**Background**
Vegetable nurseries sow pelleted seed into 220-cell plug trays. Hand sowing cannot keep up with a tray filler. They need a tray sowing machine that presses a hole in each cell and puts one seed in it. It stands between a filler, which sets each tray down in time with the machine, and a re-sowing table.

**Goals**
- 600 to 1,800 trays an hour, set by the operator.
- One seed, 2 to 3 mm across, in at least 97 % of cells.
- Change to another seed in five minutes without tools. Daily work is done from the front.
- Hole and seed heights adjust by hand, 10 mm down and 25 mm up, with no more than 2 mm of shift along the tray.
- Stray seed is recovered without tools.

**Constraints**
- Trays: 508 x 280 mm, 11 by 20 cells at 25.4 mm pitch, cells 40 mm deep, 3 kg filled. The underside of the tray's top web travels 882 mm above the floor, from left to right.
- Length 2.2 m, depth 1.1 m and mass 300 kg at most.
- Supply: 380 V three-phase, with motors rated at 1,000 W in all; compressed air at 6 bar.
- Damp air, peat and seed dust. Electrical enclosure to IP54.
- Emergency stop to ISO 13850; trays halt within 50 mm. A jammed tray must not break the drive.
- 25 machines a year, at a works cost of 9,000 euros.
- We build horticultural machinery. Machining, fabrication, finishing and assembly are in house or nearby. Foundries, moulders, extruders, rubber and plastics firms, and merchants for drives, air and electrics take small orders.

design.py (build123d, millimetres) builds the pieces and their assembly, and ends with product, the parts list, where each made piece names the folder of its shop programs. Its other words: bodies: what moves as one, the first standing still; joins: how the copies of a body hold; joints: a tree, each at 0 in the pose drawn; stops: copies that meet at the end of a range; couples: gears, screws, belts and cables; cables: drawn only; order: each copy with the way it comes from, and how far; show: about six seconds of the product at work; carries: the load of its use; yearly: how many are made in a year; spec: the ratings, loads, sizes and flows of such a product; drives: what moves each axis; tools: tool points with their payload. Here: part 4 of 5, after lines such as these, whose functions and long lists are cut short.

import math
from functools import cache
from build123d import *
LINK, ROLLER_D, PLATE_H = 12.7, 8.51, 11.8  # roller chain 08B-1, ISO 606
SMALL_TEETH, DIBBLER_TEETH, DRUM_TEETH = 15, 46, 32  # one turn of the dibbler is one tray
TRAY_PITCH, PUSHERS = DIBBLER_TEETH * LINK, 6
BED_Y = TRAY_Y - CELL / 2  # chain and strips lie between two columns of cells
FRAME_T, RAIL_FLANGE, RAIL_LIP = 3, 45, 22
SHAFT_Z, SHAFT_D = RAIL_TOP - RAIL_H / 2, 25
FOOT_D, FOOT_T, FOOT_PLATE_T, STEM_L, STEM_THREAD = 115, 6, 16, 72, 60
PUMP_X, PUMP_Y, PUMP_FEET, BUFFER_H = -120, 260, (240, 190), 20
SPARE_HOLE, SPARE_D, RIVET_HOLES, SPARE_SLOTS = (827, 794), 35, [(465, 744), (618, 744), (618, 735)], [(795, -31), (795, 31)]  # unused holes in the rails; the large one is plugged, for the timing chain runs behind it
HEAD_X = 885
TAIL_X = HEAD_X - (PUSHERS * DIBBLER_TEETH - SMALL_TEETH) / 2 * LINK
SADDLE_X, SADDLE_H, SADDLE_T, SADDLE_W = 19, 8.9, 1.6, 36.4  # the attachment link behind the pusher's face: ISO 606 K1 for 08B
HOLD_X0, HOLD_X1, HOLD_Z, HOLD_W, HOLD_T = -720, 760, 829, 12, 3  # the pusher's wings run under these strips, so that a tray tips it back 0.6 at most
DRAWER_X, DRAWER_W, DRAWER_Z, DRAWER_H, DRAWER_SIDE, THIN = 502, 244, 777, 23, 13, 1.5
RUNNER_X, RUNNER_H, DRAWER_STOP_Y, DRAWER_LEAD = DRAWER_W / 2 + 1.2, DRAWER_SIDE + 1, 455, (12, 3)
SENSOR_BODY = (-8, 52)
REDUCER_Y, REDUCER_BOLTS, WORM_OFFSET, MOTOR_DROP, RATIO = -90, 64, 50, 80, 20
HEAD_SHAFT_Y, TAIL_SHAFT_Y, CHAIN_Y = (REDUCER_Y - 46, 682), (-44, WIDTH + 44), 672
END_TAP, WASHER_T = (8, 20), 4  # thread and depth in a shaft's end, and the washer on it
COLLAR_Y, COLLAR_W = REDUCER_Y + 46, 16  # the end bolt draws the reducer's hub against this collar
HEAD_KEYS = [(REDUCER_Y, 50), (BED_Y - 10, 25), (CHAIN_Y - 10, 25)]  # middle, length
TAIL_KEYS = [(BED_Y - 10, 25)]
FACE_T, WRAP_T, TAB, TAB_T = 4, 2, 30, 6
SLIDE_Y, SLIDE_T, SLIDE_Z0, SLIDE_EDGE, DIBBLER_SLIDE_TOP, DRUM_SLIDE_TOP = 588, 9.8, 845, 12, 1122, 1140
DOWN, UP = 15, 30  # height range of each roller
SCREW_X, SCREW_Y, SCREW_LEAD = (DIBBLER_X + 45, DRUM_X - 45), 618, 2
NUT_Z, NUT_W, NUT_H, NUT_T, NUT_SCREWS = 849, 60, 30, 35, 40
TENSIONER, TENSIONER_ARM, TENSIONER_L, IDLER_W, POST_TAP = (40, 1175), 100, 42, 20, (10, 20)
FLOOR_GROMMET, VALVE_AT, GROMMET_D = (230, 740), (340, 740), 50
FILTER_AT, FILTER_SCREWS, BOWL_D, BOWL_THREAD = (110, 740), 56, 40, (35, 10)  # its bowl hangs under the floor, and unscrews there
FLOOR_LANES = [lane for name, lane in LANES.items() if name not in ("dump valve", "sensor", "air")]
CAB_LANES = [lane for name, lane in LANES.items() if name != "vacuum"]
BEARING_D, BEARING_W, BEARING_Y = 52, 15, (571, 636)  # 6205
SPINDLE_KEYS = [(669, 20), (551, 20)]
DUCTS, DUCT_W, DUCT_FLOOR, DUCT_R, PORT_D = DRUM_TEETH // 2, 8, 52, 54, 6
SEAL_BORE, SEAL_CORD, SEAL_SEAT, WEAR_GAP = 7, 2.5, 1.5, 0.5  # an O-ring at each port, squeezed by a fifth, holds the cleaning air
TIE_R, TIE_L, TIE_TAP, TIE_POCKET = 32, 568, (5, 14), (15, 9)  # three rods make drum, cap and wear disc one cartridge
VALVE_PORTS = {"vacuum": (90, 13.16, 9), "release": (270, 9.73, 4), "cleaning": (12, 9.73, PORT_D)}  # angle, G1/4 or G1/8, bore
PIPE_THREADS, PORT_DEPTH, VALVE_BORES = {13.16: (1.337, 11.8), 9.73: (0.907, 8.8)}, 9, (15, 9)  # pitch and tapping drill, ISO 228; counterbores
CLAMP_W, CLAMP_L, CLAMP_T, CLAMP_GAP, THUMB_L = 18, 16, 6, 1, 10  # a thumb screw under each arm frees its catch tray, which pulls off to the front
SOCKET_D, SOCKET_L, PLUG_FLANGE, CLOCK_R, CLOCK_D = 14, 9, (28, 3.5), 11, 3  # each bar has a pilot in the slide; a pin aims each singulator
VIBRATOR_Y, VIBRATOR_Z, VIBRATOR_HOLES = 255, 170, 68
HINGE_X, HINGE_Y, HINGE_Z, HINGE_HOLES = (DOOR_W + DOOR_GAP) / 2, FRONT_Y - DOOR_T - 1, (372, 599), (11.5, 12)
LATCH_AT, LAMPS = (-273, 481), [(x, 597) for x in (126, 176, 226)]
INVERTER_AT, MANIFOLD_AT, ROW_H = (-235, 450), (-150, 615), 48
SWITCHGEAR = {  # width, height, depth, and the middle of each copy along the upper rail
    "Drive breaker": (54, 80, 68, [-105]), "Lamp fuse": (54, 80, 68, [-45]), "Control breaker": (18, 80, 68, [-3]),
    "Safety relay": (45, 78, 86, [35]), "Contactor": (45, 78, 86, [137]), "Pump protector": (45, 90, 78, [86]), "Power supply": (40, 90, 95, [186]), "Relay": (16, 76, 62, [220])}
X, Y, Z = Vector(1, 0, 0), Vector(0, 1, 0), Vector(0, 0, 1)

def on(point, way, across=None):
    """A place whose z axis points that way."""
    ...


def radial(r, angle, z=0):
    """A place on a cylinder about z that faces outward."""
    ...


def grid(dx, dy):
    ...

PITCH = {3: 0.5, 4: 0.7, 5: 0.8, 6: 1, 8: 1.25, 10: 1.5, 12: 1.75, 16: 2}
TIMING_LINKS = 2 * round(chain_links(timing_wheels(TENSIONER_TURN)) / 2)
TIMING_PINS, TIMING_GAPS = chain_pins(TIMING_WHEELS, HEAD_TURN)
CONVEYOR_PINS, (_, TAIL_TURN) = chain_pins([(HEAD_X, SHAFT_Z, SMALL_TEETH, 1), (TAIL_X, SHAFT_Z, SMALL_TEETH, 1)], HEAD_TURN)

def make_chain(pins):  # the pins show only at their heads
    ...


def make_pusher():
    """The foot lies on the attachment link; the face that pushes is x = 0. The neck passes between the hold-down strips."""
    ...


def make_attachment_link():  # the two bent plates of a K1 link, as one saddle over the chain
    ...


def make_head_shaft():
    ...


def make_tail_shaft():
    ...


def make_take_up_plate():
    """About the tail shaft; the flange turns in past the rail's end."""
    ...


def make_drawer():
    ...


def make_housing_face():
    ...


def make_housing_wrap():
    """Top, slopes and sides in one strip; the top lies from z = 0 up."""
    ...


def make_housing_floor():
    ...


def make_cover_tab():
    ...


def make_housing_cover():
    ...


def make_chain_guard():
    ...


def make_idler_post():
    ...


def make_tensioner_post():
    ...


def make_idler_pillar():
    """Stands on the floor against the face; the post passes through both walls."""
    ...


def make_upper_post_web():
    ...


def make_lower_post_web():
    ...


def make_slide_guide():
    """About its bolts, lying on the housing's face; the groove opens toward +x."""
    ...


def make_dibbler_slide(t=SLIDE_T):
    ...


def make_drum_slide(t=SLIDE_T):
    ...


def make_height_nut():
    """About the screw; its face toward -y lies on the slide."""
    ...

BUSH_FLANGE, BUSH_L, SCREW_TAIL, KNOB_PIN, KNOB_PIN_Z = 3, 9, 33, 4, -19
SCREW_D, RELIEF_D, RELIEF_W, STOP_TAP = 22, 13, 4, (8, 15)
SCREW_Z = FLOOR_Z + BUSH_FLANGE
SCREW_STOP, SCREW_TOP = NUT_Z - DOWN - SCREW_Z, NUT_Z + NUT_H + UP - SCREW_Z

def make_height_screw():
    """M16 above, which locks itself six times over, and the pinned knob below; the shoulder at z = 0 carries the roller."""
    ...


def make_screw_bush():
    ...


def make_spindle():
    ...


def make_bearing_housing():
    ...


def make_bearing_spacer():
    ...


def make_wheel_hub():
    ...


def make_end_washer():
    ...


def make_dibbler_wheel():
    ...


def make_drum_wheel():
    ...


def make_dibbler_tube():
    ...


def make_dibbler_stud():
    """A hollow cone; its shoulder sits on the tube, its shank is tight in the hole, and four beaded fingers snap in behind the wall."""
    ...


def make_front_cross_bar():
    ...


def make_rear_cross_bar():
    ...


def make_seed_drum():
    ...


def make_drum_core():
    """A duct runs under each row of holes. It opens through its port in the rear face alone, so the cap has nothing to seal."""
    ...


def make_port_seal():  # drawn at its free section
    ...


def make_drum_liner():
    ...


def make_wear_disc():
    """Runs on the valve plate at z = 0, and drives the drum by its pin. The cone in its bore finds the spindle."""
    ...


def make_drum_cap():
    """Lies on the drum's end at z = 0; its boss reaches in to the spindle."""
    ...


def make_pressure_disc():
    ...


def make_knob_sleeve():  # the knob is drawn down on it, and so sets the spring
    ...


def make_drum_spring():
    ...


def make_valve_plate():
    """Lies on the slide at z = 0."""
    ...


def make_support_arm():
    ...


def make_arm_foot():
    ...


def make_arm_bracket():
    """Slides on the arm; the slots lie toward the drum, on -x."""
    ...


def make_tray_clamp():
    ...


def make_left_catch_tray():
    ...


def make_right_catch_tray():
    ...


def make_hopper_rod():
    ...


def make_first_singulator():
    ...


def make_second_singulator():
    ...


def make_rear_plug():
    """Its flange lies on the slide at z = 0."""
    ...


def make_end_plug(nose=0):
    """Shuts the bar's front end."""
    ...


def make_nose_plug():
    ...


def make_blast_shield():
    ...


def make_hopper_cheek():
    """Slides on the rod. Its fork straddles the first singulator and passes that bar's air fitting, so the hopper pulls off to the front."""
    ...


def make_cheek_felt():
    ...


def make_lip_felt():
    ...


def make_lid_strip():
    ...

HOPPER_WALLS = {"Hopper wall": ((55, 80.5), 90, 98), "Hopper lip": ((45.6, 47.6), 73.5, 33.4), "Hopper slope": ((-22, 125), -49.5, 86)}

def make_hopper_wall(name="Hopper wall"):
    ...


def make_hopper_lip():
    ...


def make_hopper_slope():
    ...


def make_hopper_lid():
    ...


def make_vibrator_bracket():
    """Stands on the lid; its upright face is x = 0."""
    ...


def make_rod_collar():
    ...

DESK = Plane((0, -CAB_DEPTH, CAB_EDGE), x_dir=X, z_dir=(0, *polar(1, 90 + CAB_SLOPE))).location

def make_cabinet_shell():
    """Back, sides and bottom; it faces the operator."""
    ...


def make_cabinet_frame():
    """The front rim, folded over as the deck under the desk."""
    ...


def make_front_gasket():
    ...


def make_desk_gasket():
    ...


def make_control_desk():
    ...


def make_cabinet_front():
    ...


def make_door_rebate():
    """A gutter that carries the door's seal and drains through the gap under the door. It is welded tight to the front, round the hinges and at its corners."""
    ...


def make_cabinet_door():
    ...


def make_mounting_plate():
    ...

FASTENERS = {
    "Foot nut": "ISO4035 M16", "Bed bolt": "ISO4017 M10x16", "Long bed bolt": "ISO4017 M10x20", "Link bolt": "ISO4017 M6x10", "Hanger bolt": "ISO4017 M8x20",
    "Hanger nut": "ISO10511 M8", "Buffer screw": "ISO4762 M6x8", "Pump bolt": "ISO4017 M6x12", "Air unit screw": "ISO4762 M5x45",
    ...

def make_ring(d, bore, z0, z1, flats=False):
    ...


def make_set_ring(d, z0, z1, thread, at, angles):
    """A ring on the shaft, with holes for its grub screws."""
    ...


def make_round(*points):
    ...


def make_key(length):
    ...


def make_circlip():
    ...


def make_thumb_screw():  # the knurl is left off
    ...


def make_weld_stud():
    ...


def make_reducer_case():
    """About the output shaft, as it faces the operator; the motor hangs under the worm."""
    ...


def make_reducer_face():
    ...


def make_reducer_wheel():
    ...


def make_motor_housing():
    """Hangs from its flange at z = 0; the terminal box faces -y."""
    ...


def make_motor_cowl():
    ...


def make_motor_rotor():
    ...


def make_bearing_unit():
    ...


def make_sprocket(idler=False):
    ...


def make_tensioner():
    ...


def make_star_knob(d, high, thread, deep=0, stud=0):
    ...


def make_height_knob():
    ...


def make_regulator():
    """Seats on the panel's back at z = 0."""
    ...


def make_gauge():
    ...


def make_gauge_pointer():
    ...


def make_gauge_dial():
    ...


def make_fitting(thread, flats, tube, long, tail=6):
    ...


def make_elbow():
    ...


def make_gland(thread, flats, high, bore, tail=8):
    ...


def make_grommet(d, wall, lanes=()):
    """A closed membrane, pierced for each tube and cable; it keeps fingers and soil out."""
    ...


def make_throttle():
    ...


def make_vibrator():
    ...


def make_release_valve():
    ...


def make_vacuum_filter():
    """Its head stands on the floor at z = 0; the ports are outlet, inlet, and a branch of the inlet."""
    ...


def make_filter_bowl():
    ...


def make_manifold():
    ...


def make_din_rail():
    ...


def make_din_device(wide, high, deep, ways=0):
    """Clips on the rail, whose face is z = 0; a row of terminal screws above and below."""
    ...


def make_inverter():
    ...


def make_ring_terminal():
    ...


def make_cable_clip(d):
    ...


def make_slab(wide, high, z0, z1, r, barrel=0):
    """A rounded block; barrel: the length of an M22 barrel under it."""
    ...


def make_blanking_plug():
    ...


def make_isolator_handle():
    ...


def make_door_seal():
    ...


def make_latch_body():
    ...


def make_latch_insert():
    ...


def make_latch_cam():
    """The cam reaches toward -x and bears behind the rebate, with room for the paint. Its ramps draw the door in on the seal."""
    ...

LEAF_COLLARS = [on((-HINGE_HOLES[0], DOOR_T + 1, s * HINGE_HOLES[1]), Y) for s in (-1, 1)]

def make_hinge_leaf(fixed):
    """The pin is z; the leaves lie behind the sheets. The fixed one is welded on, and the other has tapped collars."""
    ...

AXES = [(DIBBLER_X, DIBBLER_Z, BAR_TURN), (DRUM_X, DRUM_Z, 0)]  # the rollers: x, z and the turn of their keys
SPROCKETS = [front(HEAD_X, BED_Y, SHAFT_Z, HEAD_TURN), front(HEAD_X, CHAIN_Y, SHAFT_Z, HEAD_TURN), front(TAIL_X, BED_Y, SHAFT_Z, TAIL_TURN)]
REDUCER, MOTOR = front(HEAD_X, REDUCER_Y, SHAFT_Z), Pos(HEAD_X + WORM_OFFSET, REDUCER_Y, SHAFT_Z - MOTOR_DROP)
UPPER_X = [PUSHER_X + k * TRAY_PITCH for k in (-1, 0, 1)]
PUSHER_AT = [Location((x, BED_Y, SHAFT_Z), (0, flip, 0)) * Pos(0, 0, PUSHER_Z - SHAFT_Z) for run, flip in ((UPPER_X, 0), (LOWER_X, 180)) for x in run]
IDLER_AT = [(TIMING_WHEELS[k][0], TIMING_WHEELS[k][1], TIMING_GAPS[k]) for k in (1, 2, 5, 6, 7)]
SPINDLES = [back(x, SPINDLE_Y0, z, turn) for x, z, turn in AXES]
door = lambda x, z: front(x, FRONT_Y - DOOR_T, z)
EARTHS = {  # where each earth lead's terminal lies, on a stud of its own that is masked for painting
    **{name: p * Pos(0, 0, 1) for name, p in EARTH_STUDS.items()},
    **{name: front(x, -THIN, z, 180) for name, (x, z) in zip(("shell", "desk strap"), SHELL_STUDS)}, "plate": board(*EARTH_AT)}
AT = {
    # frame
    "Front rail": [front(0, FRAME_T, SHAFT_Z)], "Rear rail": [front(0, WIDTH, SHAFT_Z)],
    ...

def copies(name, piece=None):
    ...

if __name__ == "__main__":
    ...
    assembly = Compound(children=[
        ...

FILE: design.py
        *copies("Take up plate", make_take_up_plate()),  # Take up plate
        *copies("Take up bolt"),  # Take up bolt
        *copies("Take up washer"),  # Take up washer
        *copies("Take up nut"),  # Take up nut
        *copies("Jack screw"),  # Jack screw
        *copies("Jack nut"),  # Jack nut
        *copies("Bearing unit", make_bearing_unit()),  # Bearing unit
        *copies("Bearing unit ring", make_set_ring(33.7, 1.7, 35.8, 6, 31.5, (30, 150))),  # Bearing unit ring
        *copies("Ring screw"),  # Ring screw
        *copies("Shaft collar", make_set_ring(40, 0, COLLAR_W, 8, COLLAR_W / 2, (0,))),  # Shaft collar
        *copies("Shaft collar screw"),  # Shaft collar screw
        *copies("Bearing washer"),  # Bearing washer
        *copies("Bearing bolt"),  # Bearing bolt
        *copies("Bearing nut"),  # Bearing nut
        *copies("Head shaft", make_head_shaft()),  # Head shaft
        *copies("Tail shaft", make_tail_shaft()),  # Tail shaft
        *copies("Sprocket", make_sprocket()),  # Sprocket
        *copies("Reducer key", make_key(HEAD_KEYS[0][1])),  # Reducer key
        *copies("Sprocket key", make_key(TAIL_KEYS[0][1])),  # Sprocket key
        *copies("Key screw"),  # Key screw
        *copies("Shaft screw"),  # Shaft screw
        *copies("Reducer case", make_reducer_case()),  # Reducer case
        *copies("Reducer face", make_reducer_face()),  # Reducer face
        *copies("Reducer seal", make_ring(62.4, 40.1, 38, 41)),  # Reducer seal
        *copies("Reducer wheel", make_reducer_wheel()),  # Reducer wheel
        *copies("Reducer cap", make_round((0, 0), (50, 0), (50, 1), (0, 1))),  # Reducer cap
        *copies("Motor housing", make_motor_housing()),  # Motor housing
        *copies("Motor cowl", make_motor_cowl()),  # Motor cowl
        *copies("Motor rotor", make_motor_rotor()),  # Motor rotor
        *copies("Motor gland", make_gland(20, 24, 22, 8, 0)),  # Motor gland
        *copies("Motor lid screw", make_round((0, 0), (9, 0), (9, 1.5), (5, 3), (0, 3))),  # Motor lid screw
        *copies("Cowl screw", make_round((0, 0), (7, 0), (7, 1.2), (4, 2.5), (0, 2.5))),  # Cowl screw
        *copies("Reducer bolt"),  # Reducer bolt
        *copies("End washer", make_end_washer()),  # End washer
        *copies("Shaft end bolt"),  # Shaft end bolt
        *copies("Conveyor chain", make_chain(CONVEYOR_PINS)),  # Conveyor chain
        *copies("Pusher", make_pusher()),  # Pusher
        *copies("Attachment link", make_attachment_link()),  # Attachment link
        *copies("Pusher screw"),  # Pusher screw
        *copies("Pusher nut"),  # Pusher nut
        *copies("Drawer", make_drawer()),  # Drawer
        *copies("Drawer knob", make_star_knob(32, 21, 6, deep=12)),  # Drawer knob
        *copies("Drawer screw"),  # Drawer screw
        *copies("Drawer stop"),  # Drawer stop
        *copies("Drawer stop nut"),  # Drawer stop nut
        *copies("Housing face", make_housing_face()),  # Housing face
        *copies("Housing wrap", make_housing_wrap()),  # Housing wrap
        *copies("Housing floor", make_housing_floor()),  # Housing floor
        *copies("Cover tab", make_cover_tab()),  # Cover tab
        *copies("Housing cover", make_housing_cover()),  # Housing cover
        *copies("Cover screw"),  # Cover screw
        *copies("Top screw"),  # Top screw
        *copies("Top nut"),  # Top nut
        *copies("Housing bolt"),  # Housing bolt
        *copies("Housing nut"),  # Housing nut
        *copies("Chain guard", make_chain_guard()),  # Chain guard
        *copies("Guard screw"),  # Guard screw
        *copies("Guard nut"),  # Guard nut
        *copies("Blind grommet", make_grommet(SPARE_D, FRAME_T)),  # Blind grommet
        *copies("Idler post", make_idler_post()),  # Idler post
        *copies("Idler pillar", make_idler_pillar()),  # Idler pillar
        *copies("Upper post web", make_upper_post_web()),  # Upper post web
        *copies("Lower post web", make_lower_post_web()),  # Lower post web
        *copies("Tensioner post", make_tensioner_post()),  # Tensioner post
        *copies("Tensioner", make_tensioner()),  # Tensioner
        *copies("Tensioner bolt"),  # Tensioner bolt
        *copies("Idler sprocket", make_sprocket(idler=True)),  # Idler sprocket
        *copies("Idler bearing", make_ring(16, 10.1, -IDLER_W / 2, IDLER_W / 2)),  # Idler bearing
        *copies("Idler bolt"),  # Idler bolt
        *copies("Timing chain", make_chain(TIMING_PINS)),  # Timing chain
        *copies("Slide guide", make_slide_guide()),  # Slide guide
        *copies("Guide bolt"),  # Guide bolt
        *copies("Dibbler slide", make_dibbler_slide()),  # Dibbler slide
        *copies("Drum slide", make_drum_slide()),  # Drum slide
        *copies("Height nut", make_height_nut()),  # Height nut
        *copies("Height nut screw"),  # Height nut screw
        *copies("Height screw", make_height_screw()),  # Height screw
        *copies("Screw bush", make_screw_bush()),  # Screw bush
        *copies("Stop washer", make_ring(21, 8.4, 0, WASHER_T)),  # Stop washer
        *copies("Stop bolt"),  # Stop bolt
        *copies("Height knob", make_height_knob()),  # Height knob
        *copies("Knob pin", make_ring(KNOB_PIN, 2.4, -15, 15)),  # Knob pin
        *copies("Floor grommet", make_grommet(GROMMET_D, FACE_T, FLOOR_LANES)),  # Floor grommet
        *copies("Release valve", make_release_valve()),  # Release valve
        *copies("Vacuum filter", make_vacuum_filter()),  # Vacuum filter
        *copies("Filter bowl", make_filter_bowl()),  # Filter bowl
        *copies("Valve screw"),  # Valve screw
        *copies("Bulkhead", make_gland(14, 17, 16, 6, 20)),  # Bulkhead
        *copies("Bulkhead nut", make_ring(17, 14, 0, 4, flats=True)),  # Bulkhead nut
        *copies("Vacuum regulator", make_regulator()),  # Vacuum regulator
        *copies("Spindle", make_spindle()),  # Spindle
        *copies("Bearing housing", make_bearing_housing()),  # Bearing housing
        *copies("Flange screw"),  # Flange screw
        *copies("Bearing inner", make_ring(33.6, SHAFT_D, 0, BEARING_W)),  # Bearing inner
        *copies("Bearing outer", make_ring(BEARING_D, 33.7, 0, BEARING_W)),  # Bearing outer
        *copies("Bearing spacer", make_bearing_spacer()),  # Bearing spacer
        *copies("Circlip", make_circlip()),  # Circlip
        *copies("Spindle key", make_key(SPINDLE_KEYS[0][1])),  # Spindle key
        *copies("Wheel hub", make_wheel_hub()),  # Wheel hub
        *copies("Dibbler wheel", make_dibbler_wheel()),  # Dibbler wheel
        *copies("Drum wheel", make_drum_wheel()),  # Drum wheel
        *copies("Wheel washer"),  # Wheel washer
        *copies("Wheel bolt"),  # Wheel bolt
        *copies("Dibbler tube", make_dibbler_tube()),  # Dibbler tube
        *copies("Dibbler stud", make_dibbler_stud()),  # Dibbler stud
        *copies("Cross bar screw"),  # Cross bar screw
        *copies("Front cross bar", make_front_cross_bar()),  # Front cross bar
        *copies("Rear cross bar", make_rear_cross_bar()),  # Rear cross bar
        *copies("Dibbler washer", make_ring(30, 13, 0, 6)),  # Dibbler washer
        *copies("Dibbler bolt"),  # Dibbler bolt
        *copies("Valve plate", make_valve_plate()),  # Valve plate
        *copies("Valve plate screw"),  # Valve plate screw
        *copies("Vacuum fitting", make_fitting(13.16, 17, 10, 25)),  # Vacuum fitting
        *copies("Air fitting", make_fitting(9.73, 13, 6, 19)),  # Air fitting
        *copies("Wear disc", make_wear_disc()),  # Wear disc
        *copies("Drive pin", make_round((0, 0), (4.4, 0), (5, 0.8), (5, 15.2), (4.4, 16), (0, 16))),  # Drive pin
        *copies("Seed drum", make_seed_drum()),  # Seed drum
        *copies("Drum core", make_drum_core()),  # Drum core
        *copies("Port seal", make_port_seal()),  # Port seal
        *copies("Drum liner", make_drum_liner()),  # Drum liner
        *copies("Drum cap", make_drum_cap()),  # Drum cap
        *copies("Tie rod", make_round((0, 0), (4, 0), (5, -0.5), (5, 0.5 - TIE_L), (4, -TIE_L), (0, -TIE_L))),  # Tie rod
        *copies("Tie washer"),  # Tie washer
        *copies("Tie nut"),  # Tie nut
        *copies("Pressure disc", make_pressure_disc()),  # Pressure disc
        *copies("Drum spring", make_drum_spring()),  # Drum spring
        *copies("Knob sleeve", make_knob_sleeve()),  # Knob sleeve
        *copies("Drum knob", make_star_knob(60, 40, 12, stud=100)),  # Drum knob
        *copies("Support arm", make_support_arm()),  # Support arm
        *copies("Arm foot", make_arm_foot()),  # Arm foot
        *copies("Arm bracket", make_arm_bracket()),  # Arm bracket
        *copies("Arm screw"),  # Arm screw
        *copies("Tray clamp", make_tray_clamp()),  # Tray clamp
        *copies("Thumb screw", make_thumb_screw()),  # Thumb screw
        *copies("Left catch tray", make_left_catch_tray()),  # Left catch tray
        *copies("Right catch tray", make_right_catch_tray()),  # Right catch tray
        *copies("Tray screw"),  # Tray screw
        *copies("Tray nut"),  # Tray nut
        *copies("Hopper rod", make_hopper_rod()),  # Hopper rod
        *copies("First singulator", make_first_singulator()),  # First singulator
        *copies("Second singulator", make_second_singulator()),  # Second singulator
        *copies("Rear plug", make_rear_plug()),  # Rear plug
        *copies("Clock pin", make_round((0, 0), (CLOCK_D, 0), (CLOCK_D, 9.4), (CLOCK_D - 0.5, 10), (0, 10))),  # Clock pin
        *copies("Bar washer", make_ring(21, 8.4, 0, WASHER_T)),  # Bar washer
        *copies("Bar screw"),  # Bar screw
        *copies("Nose plug", make_nose_plug()),  # Nose plug
        *copies("End plug", make_end_plug()),  # End plug
        *copies("Air elbow", make_elbow()),  # Air elbow
        *copies("Bar fitting", make_fitting(5, 9, 6, 17, 3.5)),  # Bar fitting
        *copies("Blast shield", make_blast_shield()),  # Blast shield
        *copies("Shield screw"),  # Shield screw
        *copies("Hopper cheek", make_hopper_cheek()),  # Hopper cheek
        *copies("Hopper lid", make_hopper_lid()),  # Hopper lid
        *copies("Hopper wall", make_hopper_wall()),  # Hopper wall
        *copies("Hopper lip", make_hopper_lip()),  # Hopper lip
        *copies("Hopper slope", make_hopper_slope()),  # Hopper slope
        *copies("Lip felt", make_lip_felt()),  # Lip felt
        *copies("Cheek felt", make_cheek_felt()),  # Cheek felt
        *copies("Lid screw"),  # Lid screw
        *copies("Lid strip", make_lid_strip()),  # Lid strip
        *copies("Throttle", make_throttle()),  # Throttle
        *copies("Vibrator", make_vibrator()),  # Vibrator
        *copies("Vibrator screw"),  # Vibrator screw
        *copies("Vibrator bracket", make_vibrator_bracket()),  # Vibrator bracket
        *copies("Bracket screw"),  # Bracket screw
        *copies("Bracket nut"),  # Bracket nut
        *copies("Rod collar", make_rod_collar()),  # Rod collar
        *copies("Collar screw"),  # Collar screw
        *copies("Cabinet shell", make_cabinet_shell()),  # Cabinet shell
        *copies("Cabinet frame", make_cabinet_frame()),  # Cabinet frame
        *copies("Control desk", make_control_desk()),  # Control desk
        *copies("Cabinet front", make_cabinet_front()),  # Cabinet front
        *copies("Cabinet door", make_cabinet_door()),  # Cabinet door
        *copies("Desk gasket", make_desk_gasket()),  # Desk gasket
        *copies("Front gasket", make_front_gasket()),  # Front gasket
        *copies("Door rebate", make_door_rebate()),  # Door rebate
        *copies("Door seal", make_door_seal()),  # Door seal
        *copies("Panel screw"),  # Panel screw
        *copies("Cabinet bolt"),  # Cabinet bolt
        *copies("Cabinet nut"),  # Cabinet nut
        *copies("Desk screw"),  # Desk screw
        *copies("Desk nut"),  # Desk nut
        *copies("Front screw"),  # Front screw
        *copies("Front nut"),  # Front nut
        *copies("Fixed leaf", make_hinge_leaf(True)),  # Fixed leaf
        *copies("Moving leaf", make_hinge_leaf(False)),  # Moving leaf
        *copies("Hinge screw"),  # Hinge screw
        *copies("Clip stud", make_weld_stud()),  # Clip stud
        *copies("Clip nut"),  # Clip nut
        *copies("Latch body", make_latch_body()),  # Latch body
        *copies("Latch insert", make_latch_insert()),  # Latch insert
        *copies("Latch cam", make_latch_cam()),  # Latch cam
        *copies("Phase lamp", make_round((0, -40), (20, -40), (20, -27), (22, -27), (22, 0), (29, 0), (29, 8), (26, 13), (0, 14))),  # Phase lamp
        *copies("Gauge", make_gauge()),  # Gauge
        *copies("Gauge dial", make_gauge_dial()),  # Gauge dial
        *copies("Gauge pointer", make_gauge_pointer()),  # Gauge pointer
        *copies("Vacuum gauge", make_gauge()),  # Vacuum gauge
        *copies("Vacuum gauge dial", make_gauge_dial()),  # Vacuum gauge dial
        *copies("Vacuum gauge pointer", make_gauge_pointer()),  # Vacuum gauge pointer
        *copies("Gauge screw"),  # Gauge screw
        *copies("Gauge nut"),  # Gauge nut
        *copies("Regulator", make_regulator()),  # Regulator
        *copies("Regulator nut", make_ring(36, 30, 0, 7, flats=True)),  # Regulator nut
        *copies("Stop body", make_round((0, -16), (22, -16), (22, 0), (30, 0), (30, 9), (22, 12), (22, 18), (0, 18))),  # Stop body
        *copies("Stop head", make_round((0, 18), (40, 18), (40, 25), (34, 30), (20, 32), (0, 32))),  # Stop head
        *copies("Stop contacts", make_slab(30, 36, -48, -16, 2)),  # Stop contacts
        *copies("Selector body", make_round((0, -16), (22, -16), (22, 0), (30, 0), (30, 9), (27, 11), (0, 11))),  # Selector body
        *copies("Selector handle", make_slab(34, 9, 11, 25, 3)),  # Selector handle
        *copies("Selector contacts", make_slab(30, 36, -48, -16, 2)),  # Selector contacts
        *copies("Button body", make_slab(30, 56, 0, 11, 4, 16)),  # Button body
        *copies("Button contacts", make_slab(30, 36, -48, -16, 2)),  # Button contacts
        *copies("Start key", make_slab(24, 20, 11, 13, 2)),  # Start key
        *copies("Halt key", make_slab(24, 20, 11, 14, 2)),  # Halt key
        *copies("Blanking plug", make_blanking_plug()),  # Blanking plug
        *copies("Isolator", make_slab(45, 55, -66, -16, 2)),  # Isolator
        *copies("Isolator plate", make_slab(64, 64, 0, 8, 4, 16)),  # Isolator plate
        *copies("Isolator handle", make_isolator_handle()),  # Isolator handle
        *copies("Speed control", make_round((0, -45), (22, -45), (22, 0), (29, 0), (29, 7), (6, 7), (6, 18), (0, 18))),  # Speed control
        *copies("Speed knob", make_round((0, 18), (6, 18), (6, 7), (24, 7), (22, 21), (20, 22), (0, 22))),  # Speed knob
        *copies("Panel nut", make_ring(26, 22, 0, 6, flats=True)),  # Panel nut
        *copies("Small gland", make_gland(16, 22, 24, 8)),  # Small gland
        *copies("Large gland", make_gland(25, 33, 30, 0)),  # Large gland
        *copies("Supply gland", make_gland(20, 27, 27, 11)),  # Supply gland
        *copies("Small gland nut", make_ring(22, 16, 0, 5, flats=True)),  # Small gland nut
        *copies("Large gland nut", make_ring(32, 25, 0, 6, flats=True)),  # Large gland nut
        *copies("Supply gland nut", make_ring(26, 20, 0, 6, flats=True)),  # Supply gland nut
        *copies("Cabinet grommet", make_grommet(GROMMET_D, THIN, CAB_LANES)),  # Cabinet grommet
        *copies("Plate standoff"),  # Plate standoff
        *copies("Mounting plate", make_mounting_plate()),  # Mounting plate
        *copies("Plate screw"),  # Plate screw
        *copies("Din rail", make_din_rail()),  # Din rail
        *copies("Inverter", make_inverter()),  # Inverter
        *copies("Manifold", make_manifold()),  # Manifold
        *copies("Earth terminal", make_ring_terminal()),  # Earth terminal
        *copies("Earth washer", make_ring(7.6, 4.1, 0, 0.9)),  # Earth washer
        *copies("Cable clip", make_cable_clip(7)),  # Cable clip
        *copies("Lead clip", make_cable_clip(3.5)),  # Lead clip
        *copies("Earth stud", make_weld_stud()),  # Earth stud
        *copies("Earth shim", make_ring(12, 6, 0, 1)),  # Earth shim
        *copies("Shell stud"),  # Shell stud
        *copies("Earth nut"),  # Earth nut
        *copies("Plate nut"),  # Plate nut
        *copies("Rail screw"),  # Rail screw
        *copies("Manifold screw"),  # Manifold screw
        *copies("Terminal row", make_din_device(160, ROW_H, 40, 26)),  # Terminal row
        *copies("Drive breaker", make_din_device(*SWITCHGEAR["Drive breaker"][:3])),  # Drive breaker
        *copies("Lamp fuse", make_din_device(*SWITCHGEAR["Lamp fuse"][:3])),  # Lamp fuse
        *copies("Safety relay", make_din_device(*SWITCHGEAR["Safety relay"][:3])),  # Safety relay
        *copies("Control breaker", make_din_device(*SWITCHGEAR["Control breaker"][:3])),  # Control breaker
        *copies("Contactor", make_din_device(*SWITCHGEAR["Contactor"][:3])),  # Contactor
        *copies("Pump protector", make_din_device(*SWITCHGEAR["Pump protector"][:3])),  # Pump protector
        *copies("Power supply", make_din_device(*SWITCHGEAR["Power supply"][:3])),  # Power supply
        *copies("Relay", make_din_device(*SWITCHGEAR["Relay"][:3])),  # Relay
    ])


# ================================================================ the product
def each(*names):
    """Every copy of a piece; (piece, numbers...) picks some."""
    picks = [(n, *range(1, len(AT[n]) + 1)) if isinstance(n, str) else n for n in names]
    return [f"{name}-{k}" for name, *numbers in picks for k in numbers]


def place_of(copy):
    name, _, k = copy.rpartition("-")
    return AT[name][int(k) - 1]


def point(place, x=0, y=0, z=0):
    return (place * Pos(x, y, z)).position


def rounded(v, digits=3):
    return [round(c, digits) for c in v]


def thread(d, start, end, male=False, pitch=None, at=Location()):
    return {"male": male, "d": d, "pitch": pitch or PITCH[d], "from": rounded(point(at, z=start)), "to": rounded(point(at, z=end))}


GREEN, YELLOW, BLUE, BLACK, PLATED = "#1f9a32 paint", "#f2a007 paint", "#0f47a1 paint", "black paint", "#c9bd7c zinc steel"
STEEL, SHEET, STAINLESS, ALUMINIUM, ACETAL, BRASS = "mild steel S235", "steel DC01", "stainless steel 304", "aluminium 6061-T6", "acetal (POM)", "brass C360"
MADE = {
    (STEEL, GREEN): ["Front rail", "Rear rail", "Right leg", "Left leg", "Leg tie", "Foot plate", "Air plate", "Link plate", "Sensor plate"],
    (STEEL, YELLOW): ["Foot disc", "Foot stem", "Housing face", "Housing wrap", "Housing floor", "Cover tab", "Idler post", "Tensioner post",
                      "Idler pillar", "Upper post web", "Lower post web"],
    (STEEL, BLACK): ["Cradle post", "Cradle beam", "Cradle side", "Pump bar", "Cradle hanger", "Cabinet lug", "Cross tube", "Bed end plate", "Bed strip", "Chain guide",
                     "Hold down", "Dibbler slide", "Drum slide"],
    (STEEL, PLATED): ["Take up plate", "Pusher", "Blast shield", "Dibbler tube", "Front cross bar", "Rear cross bar", "Pressure disc", "Support arm", "Arm foot", "Arm bracket", "Tray clamp"],
    (STEEL, "zinc steel"): ["End washer"], (SHEET, GREEN): ["Cabinet shell", "Cabinet frame"], (SHEET, BLACK): ["Drawer runner"],
    ("galvanised steel DX51D", "zinc steel"): ["Mounting plate", "Bed shim"],
    (SHEET, YELLOW): ["Drawer", "Housing cover", "Chain guard", "Left catch tray", "Right catch tray", "Cabinet front", "Cabinet door", "Door rebate"],
    ("steel C45", "steel"): ["Head shaft", "Tail shaft", "Spindle", "Height screw", "Bearing housing", "Wheel hub", "Bearing spacer"],
    ("steel C45", "zinc steel"): ["Dibbler wheel", "Drum wheel"],
    (STAINLESS, "stainless steel"): ["Control desk", "Hopper rod", "Hopper lid", "Lid strip", "Vibrator bracket", "Rod collar", "Knob sleeve", "Drum spring"],
    (ALUMINIUM, "aluminium"): ["Seed drum", "Drum core", "Drum liner", "Valve plate"], (ACETAL, "black plastic"): ["Slide guide", "Wear disc", "Drum cap"], (ACETAL, "white plastic"): ["Dibbler stud"],
    (BRASS, "brass"): ["Height nut", "Screw bush", "Rear plug"], (BRASS, "nickel"): ["Nose plug", "End plug"],
    ("brass C260", "brass"): ["First singulator"], ("brass C260", "nickel"): ["Second singulator"],
    ("acrylic", "clear"): ["Hopper cheek", *HOPPER_WALLS], ("felt", "light grey felt"): ["Lip felt", "Cheek felt"],
    ("foam", "black rubber"): ["Desk gasket", "Front gasket"]}
MADE_THREADS = {
    "Foot plate": [thread(16, 0, FOOT_PLATE_T)], "Foot stem": [thread(16, STEM_L - STEM_THREAD, STEM_L, True)],
    "Height nut": [thread(16, 0, NUT_H)], "Height screw": [thread(16, SCREW_STOP + RELIEF_W, SCREW_TOP, True)],
    "Valve plate": [thread(d, 0, PORT_DEPTH, pitch=PIPE_THREADS[d][0], at=Pos(*polar(DUCT_R, a))) for a, d, _ in VALVE_PORTS.values()]}

GEARMOTOR = "worm gearmotor: reducer size 50, ratio 20, bore 25, output flange, with IEC 71 B14 induction motor 0.37 kW, 1370 rpm, 230/400 V, 1.1 A"
CONVEYOR = f"roller chain 08B-1, {len(CONVEYOR_PINS)} pitches, with a K1 attachment link at every {DIBBLER_TEETH}th"
UNIT, IDLER = "oval flanged bearing unit UCFL205, shaft 25, with grub screws", "idler sprocket 08B-1, 15 teeth, with sealed ball bearing, bore 10"
GAUGE, VACUUM_GAUGE = "pressure gauge 63 with front flange, 0 to 400 kPa, IP65", "vacuum gauge 63 with front flange, -100 to 0 kPa, IP65"
STOP = "emergency stop button 22 mm, 40 mm head, twist release, 2 NC, 24 V 6 A"
SELECTOR, BUTTON = "selector switch 22 mm, 2 positions, 1 NO, 24 V 6 A", "double push button 22 mm, start and stop, 1 NO 1 NC, 24 V 6 A"
LATCH, HINGE, SENSOR = "quarter-turn cam latch, flush, 22 mm, IP65", "cabinet hinge 40 x 40", "photoelectric sensor M18, background suppression 30 to 120 mm, 24 V 30 mA, PNP"
MAIN_SWITCH, POT = "main switch for a 22 mm hole, 3 poles, 400 V 25 A, red on yellow, padlockable, IP65", "potentiometer unit 22 mm, 10k, IP65, screw terminals"
FILTER = "vacuum filter 200 l/min, 30 micron, with clear screw-on bowl and push-in ports"
BARREL = lambda long: [thread(22, 0, -long, True, 1.5)]
GREY, DARK = "light grey plastic", "black plastic"
BOUGHT = {  # as sold, material, finish, grams, threads
    "Air unit": ("air service unit G1/4: filter, regulator 6 bar and 3/2 solenoid dump valve 24 V 3 W", "aluminium", BLACK, 520),
    "Pump buffer": ("rubber buffer mount 25 x 20, two tapped holes M6", "rubber", "black rubber", 26, [thread(6, 0, 7), thread(6, BUFFER_H, BUFFER_H - 7)]),
    "Vacuum pump": ("dry vane vacuum pump 16 m3/h with inlet filter, 0.55 kW, 400 V, 1.6 A", "cast iron", "dark grey paint", 19000),
    "Tray sensor": (SENSOR, "brass", "nickel", 45, [thread(18, *SENSOR_BODY, True, 1)]), "Sensor nut": ("thin nut M18 x 1", "brass", "nickel", 6, [thread(18, 0, 4, pitch=1)]),
    "Bearing unit": (UNIT, "cast iron", "green paint", 535), "Bearing unit ring": (UNIT, "bearing steel 100Cr6", "bright steel", 86, [thread(6, 0, -4.3, at=radial(16.8, a, 31.5)) for a in (30, 150)]),
    "Shaft collar": ("shaft collar DIN 705 A 25", "steel", "zinc steel", 92, [thread(8, 0, -7.5, at=radial(20, 0, COLLAR_W / 2))]),
    "Sprocket": ("sprocket 08B-1, 15 teeth, bore 25, keyway 8", "steel C45", "steel", 303, [thread(6, 0, -10, at=radial(22.5, a, 14)) for a in (0, 90)]),
    **{name: (f"parallel key DIN 6885 A 8 x 7 x {long}", "steel C45", "steel", round(0.41 * long)) for name, long in (("Reducer key", 50), ("Sprocket key", 25), ("Spindle key", 20))},
    "Reducer case": (GEARMOTOR, "aluminium", BLUE, 2400, [thread(8, 0, 12, at=Pos(x, y, REDUCER_Y)) for x, y in grid(REDUCER_BOLTS, REDUCER_BOLTS)]),
    "Reducer face": (GEARMOTOR, "aluminium", "aluminium", 30), "Reducer seal": (GEARMOTOR, "rubber NBR", "black rubber", 15), "Reducer cap": (GEARMOTOR, "steel", "grey steel", 15),
    "Reducer wheel": (GEARMOTOR, "steel C45", "steel", 1100), "Motor housing": (GEARMOTOR, "aluminium", BLUE, 4100), "Motor cowl": (GEARMOTOR, "mild steel", BLUE, 180),
    "Motor rotor": (GEARMOTOR, "steel C45", "steel", 2000), "Motor gland": (GEARMOTOR, "PA6", "white plastic", 9), "Motor lid screw": (GEARMOTOR, "steel", "zinc steel", 1),
    "Cowl screw": (GEARMOTOR, "steel", "zinc steel", 0.6),
    "Conveyor chain": (CONVEYOR, "steel", "dark steel", 2450), "Attachment link": (CONVEYOR, "steel", "dark steel", 13),
    "Timing chain": (f"roller chain 08B-1, {TIMING_LINKS} pitches", "steel", "dark steel", 2890),
    "Drawer knob": ("star knob 32, M6 bush, DIN 6336", "PA6", DARK, 12, [thread(6, 0, 12)]), "Height knob": ("star knob 63, bore 12, cross-drilled, DIN 6336", "aluminium", BLACK, 150),
    "Knob pin": ("slotted spring pin ISO 8752 4 x 30", "spring steel", "blackened steel", 2), "Dibbler washer": ("heavy washer DIN 7349 M12, 30 x 6", "steel", "zinc steel", 27),
    "Earth washer": ("spring lock washer M4, DIN 127 B", "spring steel", "zinc steel", 0.2), "Cable clip": ("nylon P-clip 7 mm, 10 wide, M4", "PA6", DARK, 0.6),
    "Lead clip": ("nylon P-clip 3.5 mm, 10 wide, M4", "PA6", DARK, 0.4), "Drive pin": ("grooved pin ISO 8740 5 x 16", "steel", "steel", 2.4),
    **{name: ("weld stud M4 x 10, ISO 13918 PT, A2", STAINLESS, "stainless steel", 0.9, [thread(4, 2, 10, True)]) for name in ("Earth stud", "Clip stud")},
    "Earth shim": ("shim ring DIN 988 6 x 12 x 1", "steel", "zinc steel", 0.7), "Clock pin": ("grooved pin ISO 8740 3 x 10", "steel", "steel", 0.5),
    "Tie rod": (f"threaded rod DIN 976 M5 x {TIE_L}, A2", STAINLESS, "stainless steel", 72, [thread(5, 0, -TIE_L, True)]),
    "Thumb screw": ("knurled thumb screw M4 x 10, with collar, head 16 x 9.5", STAINLESS, "stainless steel", 8.5, [thread(4, 0, -THUMB_L, True)]),
    "Door seal": ("self-adhesive hollow door seal 10 x 10, EPDM", "rubber EPDM", "black rubber", 80),
    "Drum knob": ("star knob 60 with steel stud M12 x 100", "steel", DARK, 160, [thread(12, -60, -100, True)]),
    "Tensioner": ("rubber-sprung chain tensioner, arm 100, 135 N", "steel", "blue paint", 300, [thread(10, TENSIONER_L - 8, TENSIONER_L, at=Pos(TENSIONER_ARM, 0))]),
    "Idler sprocket": (IDLER, "steel C45", "steel", 150), "Idler bearing": (IDLER, "bearing steel 100Cr6", "bright steel", 20),
    **{name: ("heavy washer DIN 7349 M8, 21 x 4", "steel", "zinc steel", 9) for name in ("Stop washer", "Bar washer")},
    "Blind grommet": (f"blind rubber grommet for a {SPARE_D} mm hole, 3 mm panel", "rubber", "black rubber", 8),
    "Floor grommet": ("membrane grommet for a 50 mm hole, 4 mm panel", "rubber", "black rubber", 12),
    "Cabinet grommet": ("membrane grommet for a 50 mm hole, 1.5 mm panel", "rubber", "black rubber", 11),
    "Release valve": ("3/2 solenoid valve G1/8, vacuum to 7 bar, 15 ms, 24 V 3 W, with push-in ports", "aluminium", "aluminium", 190),
    "Vacuum filter": (FILTER, "PA6", DARK, 110, [thread(BOWL_THREAD[0], 0, -BOWL_THREAD[1], True, 1.5)]),
    "Filter bowl": (FILTER, "PC", "clear", 26, [thread(BOWL_THREAD[0], 0, -BOWL_THREAD[1], pitch=1.5)]),
    "Bulkhead": ("push-in bulkhead union, 6 mm tube", "brass", "nickel", 24, [thread(14, 0, -20, True, 1)]), "Bulkhead nut": ("thin nut M14 x 1", "brass", "nickel", 4, [thread(14, 0, 4, pitch=1)]),
    "Vacuum regulator": ("panel vacuum regulator, 1.5 to 60 kPa, with push-in ports", "aluminium", GREY, 150, [thread(30, 0, 13, True, 1.5)]),
    "Regulator": ("panel pressure regulator, 0.1 to 4 bar, with push-in ports, IP65", "aluminium", GREY, 150, [thread(30, 0, 13, True, 1.5)]),
    "Regulator nut": ("panel nut M30 x 1.5", "PA6", GREY, 4, [thread(30, 0, 7, pitch=1.5)]),
    "Circlip": ("bore circlip DIN 472 52 x 2, groove 55 x 2.15", "spring steel", "blackened spring steel", 9),
    "Vacuum fitting": ("push-in pneumatic fitting G1/4, 10 mm tube, straight", "brass", "nickel", 24, [thread(13.16, 0, -6, True, 1.337)]),
    "Air fitting": ("push-in pneumatic fitting G1/8, 6 mm tube, straight", "brass", "nickel", 14, [thread(9.73, 0, -6, True, 0.907)]),
    "Air elbow": ("push-in pneumatic swivel elbow M5, 6 mm tube", "brass", DARK, 7, [thread(5, 0, -3.5, True)]),
    "Bar fitting": ("push-in pneumatic fitting M5, 6 mm tube, straight", "brass", DARK, 5, [thread(5, 0, -3.5, True)]),
    "Vibrator": ("pneumatic ball vibrator size 8, 130 to 360 N at 2 to 6 bar", "aluminium", "aluminium", 250,
                 [thread(6, 0, 10, at=Pos(s * VIBRATOR_HOLES / 2, 0)) for s in (-1, 1)] + [thread(9.73, 0, -8, pitch=0.907, at=on((0, 21, 33), Y))]),
    "Throttle": ("needle throttle G1/8 with lock nut, push-in for 6 mm tube", "brass", "nickel", 28, [thread(9.73, 0, -6, True, 0.907)]),
    "Fixed leaf": (HINGE, "steel", "zinc steel", 14), "Moving leaf": (HINGE, "steel", "zinc steel", 12, [thread(4, 0, 4, at=p) for p in LEAF_COLLARS]),
    "Latch body": (LATCH, "zinc", BLACK, 45, BARREL(12)), "Latch insert": (LATCH, "zinc", BLACK, 14), "Latch cam": (LATCH, "steel", "zinc steel", 16),
    "Phase lamp": ("signal lamp 22 mm, LED, 230 V AC, red, screw terminals", "PC", "red plastic", 18, BARREL(27)),
    "Gauge": (GAUGE, "stainless steel 304", "chrome", 140), "Gauge dial": (GAUGE, "aluminium", "white paint", 5), "Gauge pointer": (GAUGE, "aluminium", BLACK, 0.2),
    "Vacuum gauge": (VACUUM_GAUGE, "stainless steel 304", "chrome", 140), "Vacuum gauge dial": (VACUUM_GAUGE, "aluminium", "white paint", 5),
    "Vacuum gauge pointer": (VACUUM_GAUGE, "aluminium", BLACK, 0.2),
    "Stop body": (STOP, "zinc", "chrome", 30, BARREL(16)), "Stop head": (STOP, "PA6", "red plastic", 14), "Stop contacts": (STOP, "PA6", GREY, 28),
    "Selector body": (SELECTOR, "zinc", "chrome", 30, BARREL(16)), "Selector handle": (SELECTOR, "PA6", DARK, 5), "Selector contacts": (SELECTOR, "PA6", GREY, 20),
    "Button body": (BUTTON, "zinc", "chrome", 45, BARREL(16)), "Button contacts": (BUTTON, "PA6", GREY, 28),
    "Start key": (BUTTON, "PA6", "green plastic", 2), "Halt key": (BUTTON, "PA6", "red plastic", 2),
    "Blanking plug": ("blanking plug 22 mm, threaded", "PA6", GREY, 5, BARREL(12)), "Panel nut": ("panel nut M22 x 1.5", "PA6", GREY, 3, [thread(22, 0, 6, pitch=1.5)]),
    **{name: (f"cable gland M{d} x 1.5, nylon, IP68{spare}", "PA6", GREY, d // 2, [thread(d, 0, -8, True, 1.5)])
       for name, d, spare in (("Small gland", 16, ""), ("Supply gland", 20, ""), ("Large gland", 25, ", with sealing plug"))},
    **{name: (f"gland locknut M{d} x 1.5", "PA6", GREY, 2, [thread(d, 0, 5, pitch=1.5)]) for name, d in (("Small gland nut", 16), ("Supply gland nut", 20), ("Large gland nut", 25))},
    "Din rail": ("top-hat rail 35 x 7.5, EN 60715", "steel", "zinc steel", 150), "Manifold": ("air manifold, six push-in ports", "aluminium", "aluminium", 150),
    "Inverter": ("frequency inverter 0.75 kW, 400 V three-phase, 2.2 A, with safe torque off", "PC-ABS V0", "dark grey plastic", 900),
    "Earth terminal": ("ring terminal M4, 2.5 mm2", "copper", "tin", 1), "Terminal row": ("row of 26 DIN rail terminal blocks 2.5 mm2, 500 V 24 A, with end stops", "PA6 V0", GREY, 240),
    "Isolator": (MAIN_SWITCH, "PA6 V0", GREY, 130), "Isolator plate": (MAIN_SWITCH, "PA6", "yellow plastic", 35, BARREL(16)), "Isolator handle": (MAIN_SWITCH, "PA6", "red plastic", 18),
    "Speed control": (POT, "PA6", DARK, 25, BARREL(16)), "Speed knob": (POT, "PA6", DARK, 6),
    "Lamp fuse": ("DIN rail fuse holder, 3 poles, 400 V, with 1 A fuses 10 x 38", "PA6 V0", "white plastic", 190),
    "Safety relay": ("DIN rail safety relay, two channels, 24 V 3 W, with instant and delayed contacts 6 A", "PA6 V0", "yellow plastic", 260),
    "Drive breaker": ("DIN rail circuit breaker C6, 3 poles, 400 V", "PA6 V0", "white plastic", 330),
    "Control breaker": ("DIN rail circuit breaker C2, 1 pole, 230 V", "PA6 V0", "white plastic", 110),
    "Contactor": ("DIN rail contactor 400 V 9 A, coil 24 V 5 W, with holding contact", "PA6 V0", "dark grey plastic", 360),
    "Pump protector": ("DIN rail motor protection switch 400 V, 1.6 to 2.5 A", "PA6 V0", GREY, 270),
    "Power supply": ("DIN rail power supply 230 V to 24 V 60 W", "PC V0", "blue plastic", 300), "Relay": ("DIN rail timer relay, coil 24 V 1 W, 8 A", "PA6 V0", "orange plastic", 60)}

pieces = {name: {"folder": name.lower().replace(" ", "_"), "material": material, "finish": finish} for (material, finish), names in MADE.items() for name in names}
pieces |= {name: dict(zip(("bought", "material", "finish", "grams", "threads"), row)) for name, row in BOUGHT.items()}
pieces |= {name: {"bought": size} for name, size in FASTENERS.items()}
pieces |= {"Bearing inner": {"bought": "BEARING 6205"}, "Bearing outer": {"bought": "BEARING 6205"}, "Port seal": {"bought": f"ORING {SEAL_BORE}x{SEAL_CORD}"}}
for name, listed in MADE_THREADS.items():
    pieces[name]["threads"] = listed
for name in ("Front screw", "Hinge screw", "Tray screw", "Valve plate screw", "Cross bar screw", "Shield screw"):
    pieces[name]["finish"] = "blackened steel"
pieces["Circlip"]["flexible"] = True

# ---------------------------------------------------------------- what moves
def share(name, k, of=2):
    """The k-th of the equal shares of a piece's copies."""
    n = len(AT[name]) // of
    return (name, *range((k - 1) * n + 1, k * n + 1))


carriage = lambda k: each(*[share(n, k) for n in ("Bearing housing", "Flange screw", "Bearing outer", "Circlip", "Height nut", "Height nut screw")])
spindle = lambda k: each(*[share(n, k) for n in ("Spindle", "Bearing inner", "Bearing spacer", "Spindle key", "Wheel hub", "Wheel washer", "Wheel bolt")],
                         ("End washer", k + 1), ("Shaft end bolt", k + 1))
earthed = lambda *these: [(n, *[1 + list(EARTHS).index(one) for one in these]) for n in ("Earth terminal", "Earth washer", "Earth nut")]
on_shaft = lambda *k: each(*[(n, *k) for n in ("Sprocket", "Sprocket key", "Key screw", "Shaft screw")])
bodies = {
    "frame": ["Front rail-1"],
    "head shaft": each("Head shaft", "Reducer wheel", "Reducer key", ("End washer", 1), ("Shaft end bolt", 1), ("Bearing unit ring", 3), ("Ring screw", 5, 6),
                       "Shaft collar", "Shaft collar screw") + on_shaft(1, 2),
    "rotor": each("Motor rotor"), "tail shaft": each("Tail shaft", ("Bearing unit ring", 1, 2), ("Ring screw", 1, 2, 3, 4)) + on_shaft(3),
    **{f"pusher {k}": each(*[share(n, k, PUSHERS) for n in ("Pusher", "Attachment link", "Pusher screw", "Pusher nut")]) for k in (1, 2, 3)},
    **{f"idler {k}": each(("Idler sprocket", k)) for k in range(1, 6)},
    "dibbler slide": each("Dibbler slide") + carriage(1),
    "dibbler": spindle(1) + each("Dibbler wheel", "Dibbler tube", "Dibbler stud", "Cross bar screw", "Front cross bar", "Rear cross bar", "Dibbler washer", "Dibbler bolt"),
    "drum slide": carriage(2) + each(
        "Drum slide", "Valve plate", "Valve plate screw", "Vacuum fitting", "Air fitting", "Support arm", "Arm foot", "Arm bracket", "Arm screw", "Left catch tray",
        "Right catch tray", "Tray screw", "Tray nut", "Hopper rod", "First singulator", "Second singulator", "Rear plug", "Bar screw", "Nose plug", "End plug", "Air elbow",
        "Blast shield", "Shield screw", "Hopper cheek", "Hopper lid", *HOPPER_WALLS, "Lid screw", "Lid strip", "Vibrator", "Vibrator screw", "Vibrator bracket",
        "Throttle", "Bracket screw", "Bracket nut", "Rod collar", "Collar screw", "Tray clamp", "Thumb screw", "Clock pin", "Bar washer", "Bar fitting", "Lip felt", "Cheek felt"),
    "drum": spindle(2) + each("Drum wheel", "Wear disc", "Drive pin", "Seed drum", "Drum core", "Port seal", "Drum liner", "Drum cap", "Tie rod", "Tie washer", "Tie nut",
                              "Pressure disc", "Drum spring", "Knob sleeve", "Drum knob"),
    **{f"{roller} screw": each(*[(n, k) for n in ("Height screw", "Stop washer", "Stop bolt", "Height knob", "Knob pin")]) for k, roller in ((1, "dibbler"), (2, "drum"))},
    "drawer": each("Drawer", "Drawer knob", "Drawer screw", "Drawer stop", "Drawer stop nut"), "latch": each("Latch insert", "Latch cam"),
    "door": each("Cabinet door", "Moving leaf", "Hinge screw", "Clip stud", "Clip nut", "Latch body", "Phase lamp", ("Panel nut", 7, 8, 9, 10),
                 ("Earth stud", 3), ("Earth shim", 3), *earthed("door"), ("Cable clip", 2), ("Lead clip", 2))}


def joint(name, kind, carrier, at, axis, moves=None, **more):
    return {"name": name, "type": kind, "on": carrier, "moves": moves or name, "at": rounded(at), "axis": list(axis), **more}


FEED = SMALL_TEETH * LINK / 360  # of the chain, for each degree of the head shaft
RUN = [math.ceil(TAIL_X + SADDLE_X + 12 - UPPER_X[0]), math.floor(HEAD_X + SADDLE_X - UPPER_X[2])]
DRAWER_RUN = DRAWER_STOP_Y - FRAME_T - 5.5 / 2  # until the stop screw's head meets the front rail
joints = [
    joint("head shaft", "hinge", "frame", (HEAD_X, BED_Y, SHAFT_Z), Y), joint("rotor", "hinge", "frame", MOTOR.position, Z),
    joint("tail shaft", "hinge", "frame", (TAIL_X, BED_Y, SHAFT_Z), Y),
    *[joint(f"pusher {k + 1}", "slide", "frame", PUSHER_AT[k].position, X, range=RUN) for k in range(3)],
    *[joint(f"idler {k + 1}", "hinge", "frame", (x, CHAIN_Y, z), Y) for k, (x, z, _) in enumerate(IDLER_AT)],
    *[j for roller, (x, z, _), screw in zip(("dibbler", "drum"), AXES, SCREW_X) for j in (
        joint(f"{roller} screw", "hinge", "frame", (screw, SCREW_Y, SCREW_Z), -Z, range=[-DOWN * 360 / SCREW_LEAD, UP * 360 / SCREW_LEAD]),
        joint(f"{roller} height", "slide", "frame", (x, SLIDE_Y + SLIDE_T / 2, z), Z, f"{roller} slide", range=[-DOWN, UP]),
        joint(roller, "hinge", f"{roller} slide", (x, BEARING_Y[0], z), Y))],
    joint("drawer", "slide", "frame", (DRAWER_X, 0, DRAWER_Z), -Y, range=[0, DRAWER_RUN]),
    joint("door", "hinge", "frame", (HINGE_X, HINGE_Y, HINGE_Z[0]), Z, range=[0, 170], after={"latch": 90}),
    joint("latch", "hinge", "door", door(*LATCH_AT).position, Y, range=[0, 90], holds_by=["Latch insert-1", "Latch body-1"])]
chained = lambda follows, wheel, teeth, crossed: {"follows": follows, "drive": "head shaft", "ratio": round((-1 if crossed else 1) * SMALL_TEETH / teeth, 4),
                                                  "between": [wheel, "Sprocket-2"], "belt": "Timing chain-1", "crossed": crossed}
couples = [
    {"follows": "rotor", "drive": "head shaft", "ratio": RATIO, "between": ["Motor rotor-1", "Reducer wheel-1"], "unit": True},
    {"follows": "tail shaft", "drive": "head shaft", "between": ["Sprocket-3", "Sprocket-1"], "belt": "Conveyor chain-1"},
    *[{"follows": f"pusher {k}", "drive": "head shaft", "ratio": round(FEED, 4), "between": [f"Attachment link-{k}", "Sprocket-1"], "belt": "Conveyor chain-1"} for k in (1, 2, 3)],
    chained("dibbler", "Dibbler wheel-1", DIBBLER_TEETH, True), chained("drum", "Drum wheel-1", DRUM_TEETH, True),
    *[chained(f"idler {k}", f"Idler sprocket-{k}", SMALL_TEETH, k == 5) for k in range(1, 6)],
    *[{"follows": f"{roller} height", "drive": f"{roller} screw", "ratio": SCREW_LEAD / 360, "between": [f"Height nut-{k}", f"Height screw-{k}"]} for k, roller in ((1, "dibbler"), (2, "drum"))]]
stops = [{"joint": f"{roller} height", "at": at, "between": [f"Height nut-{k}", f"{stop}-{k}"]}
         for k, roller in ((1, "dibbler"), (2, "drum")) for at, stop in ((-DOWN, "Height screw"), (UP, "Stop washer"))]
stops += [{"joint": "drawer", "at": 0, "between": ["Drawer-1", "Rear rail-1"]}, {"joint": "drawer", "at": DRAWER_RUN, "between": ["Drawer stop-1", "Front rail-1"]}]


# ---------------------------------------------------------------- what holds
def joined(how, these, those):
    """Pairs two lists of copies; the shorter is spread evenly over the longer."""
    a, b = each(these), each(those)
    n = max(len(a), len(b))
    return [[a[k * len(a) // n], b[k * len(b) // n], how] for k in range(n)]


weld = lambda *pairs: [j for a, b in pairs for j in joined("weld", a, b)]  # MIG fillets, in short stitches along the hold-down strips and the pillar; TIG on the cabinet and the arms; the studs by capacitor discharge
joins = [
    *weld((("Right leg", 1), "Front rail"), (("Left leg", 1), "Front rail"), (("Right leg", 2), "Rear rail"), (("Left leg", 2), "Rear rail"),
          (("Leg tie", 1, 2), ("Left leg", 1)), (("Leg tie", 1, 2), ("Right leg", 2)), (("Leg tie", 3, 4), ("Right leg", 1)), (("Leg tie", 3, 4), ("Left leg", 2)),
          (("Foot plate", 1, 4), "Left leg"), (("Foot plate", 3, 2), "Right leg"), ("Air plate", ("Right leg", 1)), ("Foot stem", "Foot disc"),
          (("Cradle post", 1, 3, 2, 4), "Cradle beam"), ("Cradle post", "Cradle side"), ("Pump bar", ("Cradle beam", 1)), ("Pump bar", ("Cradle beam", 2)),
          ("Cradle hanger", "Cradle post"), ("Cabinet lug", ("Cradle beam", 1)),
          (("Bed end plate", 1, 3, 2, 4), "Cross tube"), ("Bed strip", ("Cross tube", 1)), ("Bed strip", ("Cross tube", 2)),
          ("Chain guide", "Cross tube"), ("Hold down", ("Bed strip", 2, 3)), ("Drawer runner", ("Bed strip", 1)), ("Drawer runner", ("Bed strip", 4)),
          ("Sensor plate", "Rear rail"), ("Housing wrap", "Housing face"), ("Housing floor", "Housing face"),
          ("Housing floor", "Housing wrap"), ("Cover tab", "Housing wrap"), (("Idler post", 1, 3, 4), "Housing face"), ("Tensioner post", "Housing face"),
          (("Idler post", 2), "Idler pillar"), ("Idler pillar", "Housing face"), ("Idler pillar", "Housing floor"), (("Idler post", 3), "Upper post web"),
          ("Upper post web", "Housing wrap"), (("Idler post", 4), "Lower post web"), ("Lower post web", "Housing wrap"), ("Lower post web", "Housing floor"),
          ("Arm foot", "Support arm"), ("Tray clamp", ("Arm bracket", 1, 3)), ("Cabinet frame", "Cabinet shell"),
          ("Fixed leaf", "Cabinet front"), ("Door rebate", "Cabinet front"), ("Clip stud", "Cabinet door"),
          (("Earth stud", 1), "Control desk"), (("Earth stud", 2), "Cabinet front"), (("Earth stud", 3), "Cabinet door")),
    *joined("solder", "Rear plug", ("First singulator", 1))[:1], ["Rear plug-2", "Second singulator-1", "solder"],
    *joined("solder", "Nose plug", "First singulator"), *joined("solder", "End plug", "Second singulator"),
    *[j for wall in HOPPER_WALLS for j in joined("glue", wall, "Hopper cheek")],  # acrylic cement, which also fills the seam between wall and lip
    *joined("glue", "Seed drum", "Drum core"),  # epoxy on the lands round each duct; both stand on their rear ends while it cures, and so lie flush
    *[j for a, b in (("Lip felt", "Hopper lip"), ("Cheek felt", "Hopper cheek"), ("Door seal", "Door rebate"), ("Desk gasket", "Cabinet frame"), ("Front gasket", "Cabinet frame"))
      for j in joined("glue", a, b)],  # self-adhesive, or contact cement
    *[j for a, b in (("Bearing inner", "Spindle"), ("Bearing outer", "Bearing housing"), ("Screw bush", "Housing floor"), ("Drive pin", "Wear disc"),
                     ("Knob pin", "Height screw"), ("Guard nut", "Rear rail"), ("Plate nut", "Mounting plate"), ("Shell stud", "Cabinet shell"),
                     (share("Tray nut", 1), "Left catch tray"), (share("Tray nut", 2), "Right catch tray"), ("Desk nut", "Cabinet frame"), ("Front nut", "Cabinet frame"),
                     ("Top nut", "Housing wrap"), ("Clock pin", "Rear plug"), ("Plate standoff", "Cabinet shell"), ("Speed knob", "Speed control")) for j in joined("press", a, b)],
    *joined("snap", "Dibbler stud", "Dibbler tube"), *joined("snap", "Blind grommet", "Rear rail"),
    *joined("snap", "Floor grommet", "Housing floor"), *joined("snap", "Cabinet grommet", "Cabinet shell"), *joined("snap", "Terminal row", ("Din rail", 2)),
    *[j for name in SWITCHGEAR for j in joined("snap", name, ("Din rail", 1))]]


# ---------------------------------------------------------------- order of assembly
def put(way, travel, *names):
    """These copies in one step."""
    return [{"put": [c for n in names for c in ([n] if n[0] == "@" else each(n))], "from": rounded(way, 4), "travel": travel}]


def lead(names, *moves):
    """Round corners: the moves run from its place outward."""
    return [{"put": each(*names) if isinstance(names, list) else each(names), "path": [rounded(move) for move in moves]}]


def fit(*names, travel=60):
    """Each of these in turn, along its own axis; the copies that come from one side share a step."""
    steps = []
    for name in names:
        sides = {}
        for copy in each(name):
            sides.setdefault(tuple(rounded(point(place_of(copy), z=1) - place_of(copy).position, 4)), []).append(copy)
        steps += [{"put": put_in, "from": list(way), "travel": travel} for way, put_in in sides.items()]
    return steps


def group(name, first, *steps, way=None, travel=0, path=()):
    """Built aside, and brought from that way, or along a path that runs from its place outward."""
    built = {"group": name, "steps": [{"put": each(first)}] + [s for some in steps for s in some]}
    return [built] + ([{"put": ["@" + name], "path": [rounded(move) for move in path]}] if path else put(way, travel, "@" + name))


def slide_unit(k, slide, *more):
    """The bearings go into the housing from the rear, and the spindle from the front; then all goes onto the slide, between its guides."""
    bearing = lambda n: put(Y, 120, ("Bearing inner", n), ("Bearing outer", n))
    cartridge = group(f"cartridge {k}", ("Bearing housing", k), bearing(2 * k - 1), put(Y, 100, ("Bearing spacer", k)), bearing(2 * k), put(Y, 20, ("Circlip", k)),
                      put(-Y, 130, ("Spindle", k)), way=Y, travel=600)
    keys = [put(point(SPINDLES[k - 1], 1) - SPINDLES[k - 1].position, 8, ("Spindle key", n)) for n in (2 * k - 1, 2 * k)]
    return group(f"slide {k}", slide, cartridge, fit(share("Flange screw", k)), *keys, fit(("Wheel hub", k), ("End washer", k + 1), ("Shaft end bolt", k + 1)), *more,
                 put(X * -1, 20, ("Slide guide", 2 * k - 1)), put(X, 20, ("Slide guide", 2 * k)), way=Y, travel=600)


def catch_tray(k, tray):
    """With its brackets, it slides onto the arm."""
    clamp = group(f"tray clamp {k}", ("Arm bracket", 2 * k - 1), put(-Y, 20, ("Tray clamp", k)), way=-Y, travel=20)
    return group(f"catch tray {k}", tray, fit(share("Tray nut", k), travel=10), clamp, put(Y, 20, ("Arm bracket", 2 * k)), fit(share("Tray screw", k)), way=-Y, travel=660)


def pusher(k):
    """Bolted to its link at the tail end; the chain carries those of the upper run in under the hold-down strips."""
    path = [X * (HOLD_X0 - 10 - UPPER_X[k - 1]), Z * 100] if k <= len(UPPER_X) else [-Z * 80]
    return group(f"pusher {k}", ("Attachment link", k), fit(("Pusher", k), share("Pusher screw", k, PUSHERS), share("Pusher nut", k, PUSHERS), travel=20), path=path)


def keyed(k):
    return put(point(SPROCKETS[k - 1], 1) - SPROCKETS[k - 1].position, 8, ("Sprocket key", k))


DESK_UP = point(DESK, z=1) - DESK.position
order = [  # frame, bed, cradle, housing and cabinet are each welded and coated before anything is screwed to them
    {"put": ["Front rail-1"]}, *put(-Y, 60, ("Right leg", 1), ("Left leg", 1)), *put(Y, 30, "Air plate"), *put(Y, 60, "Leg tie"),
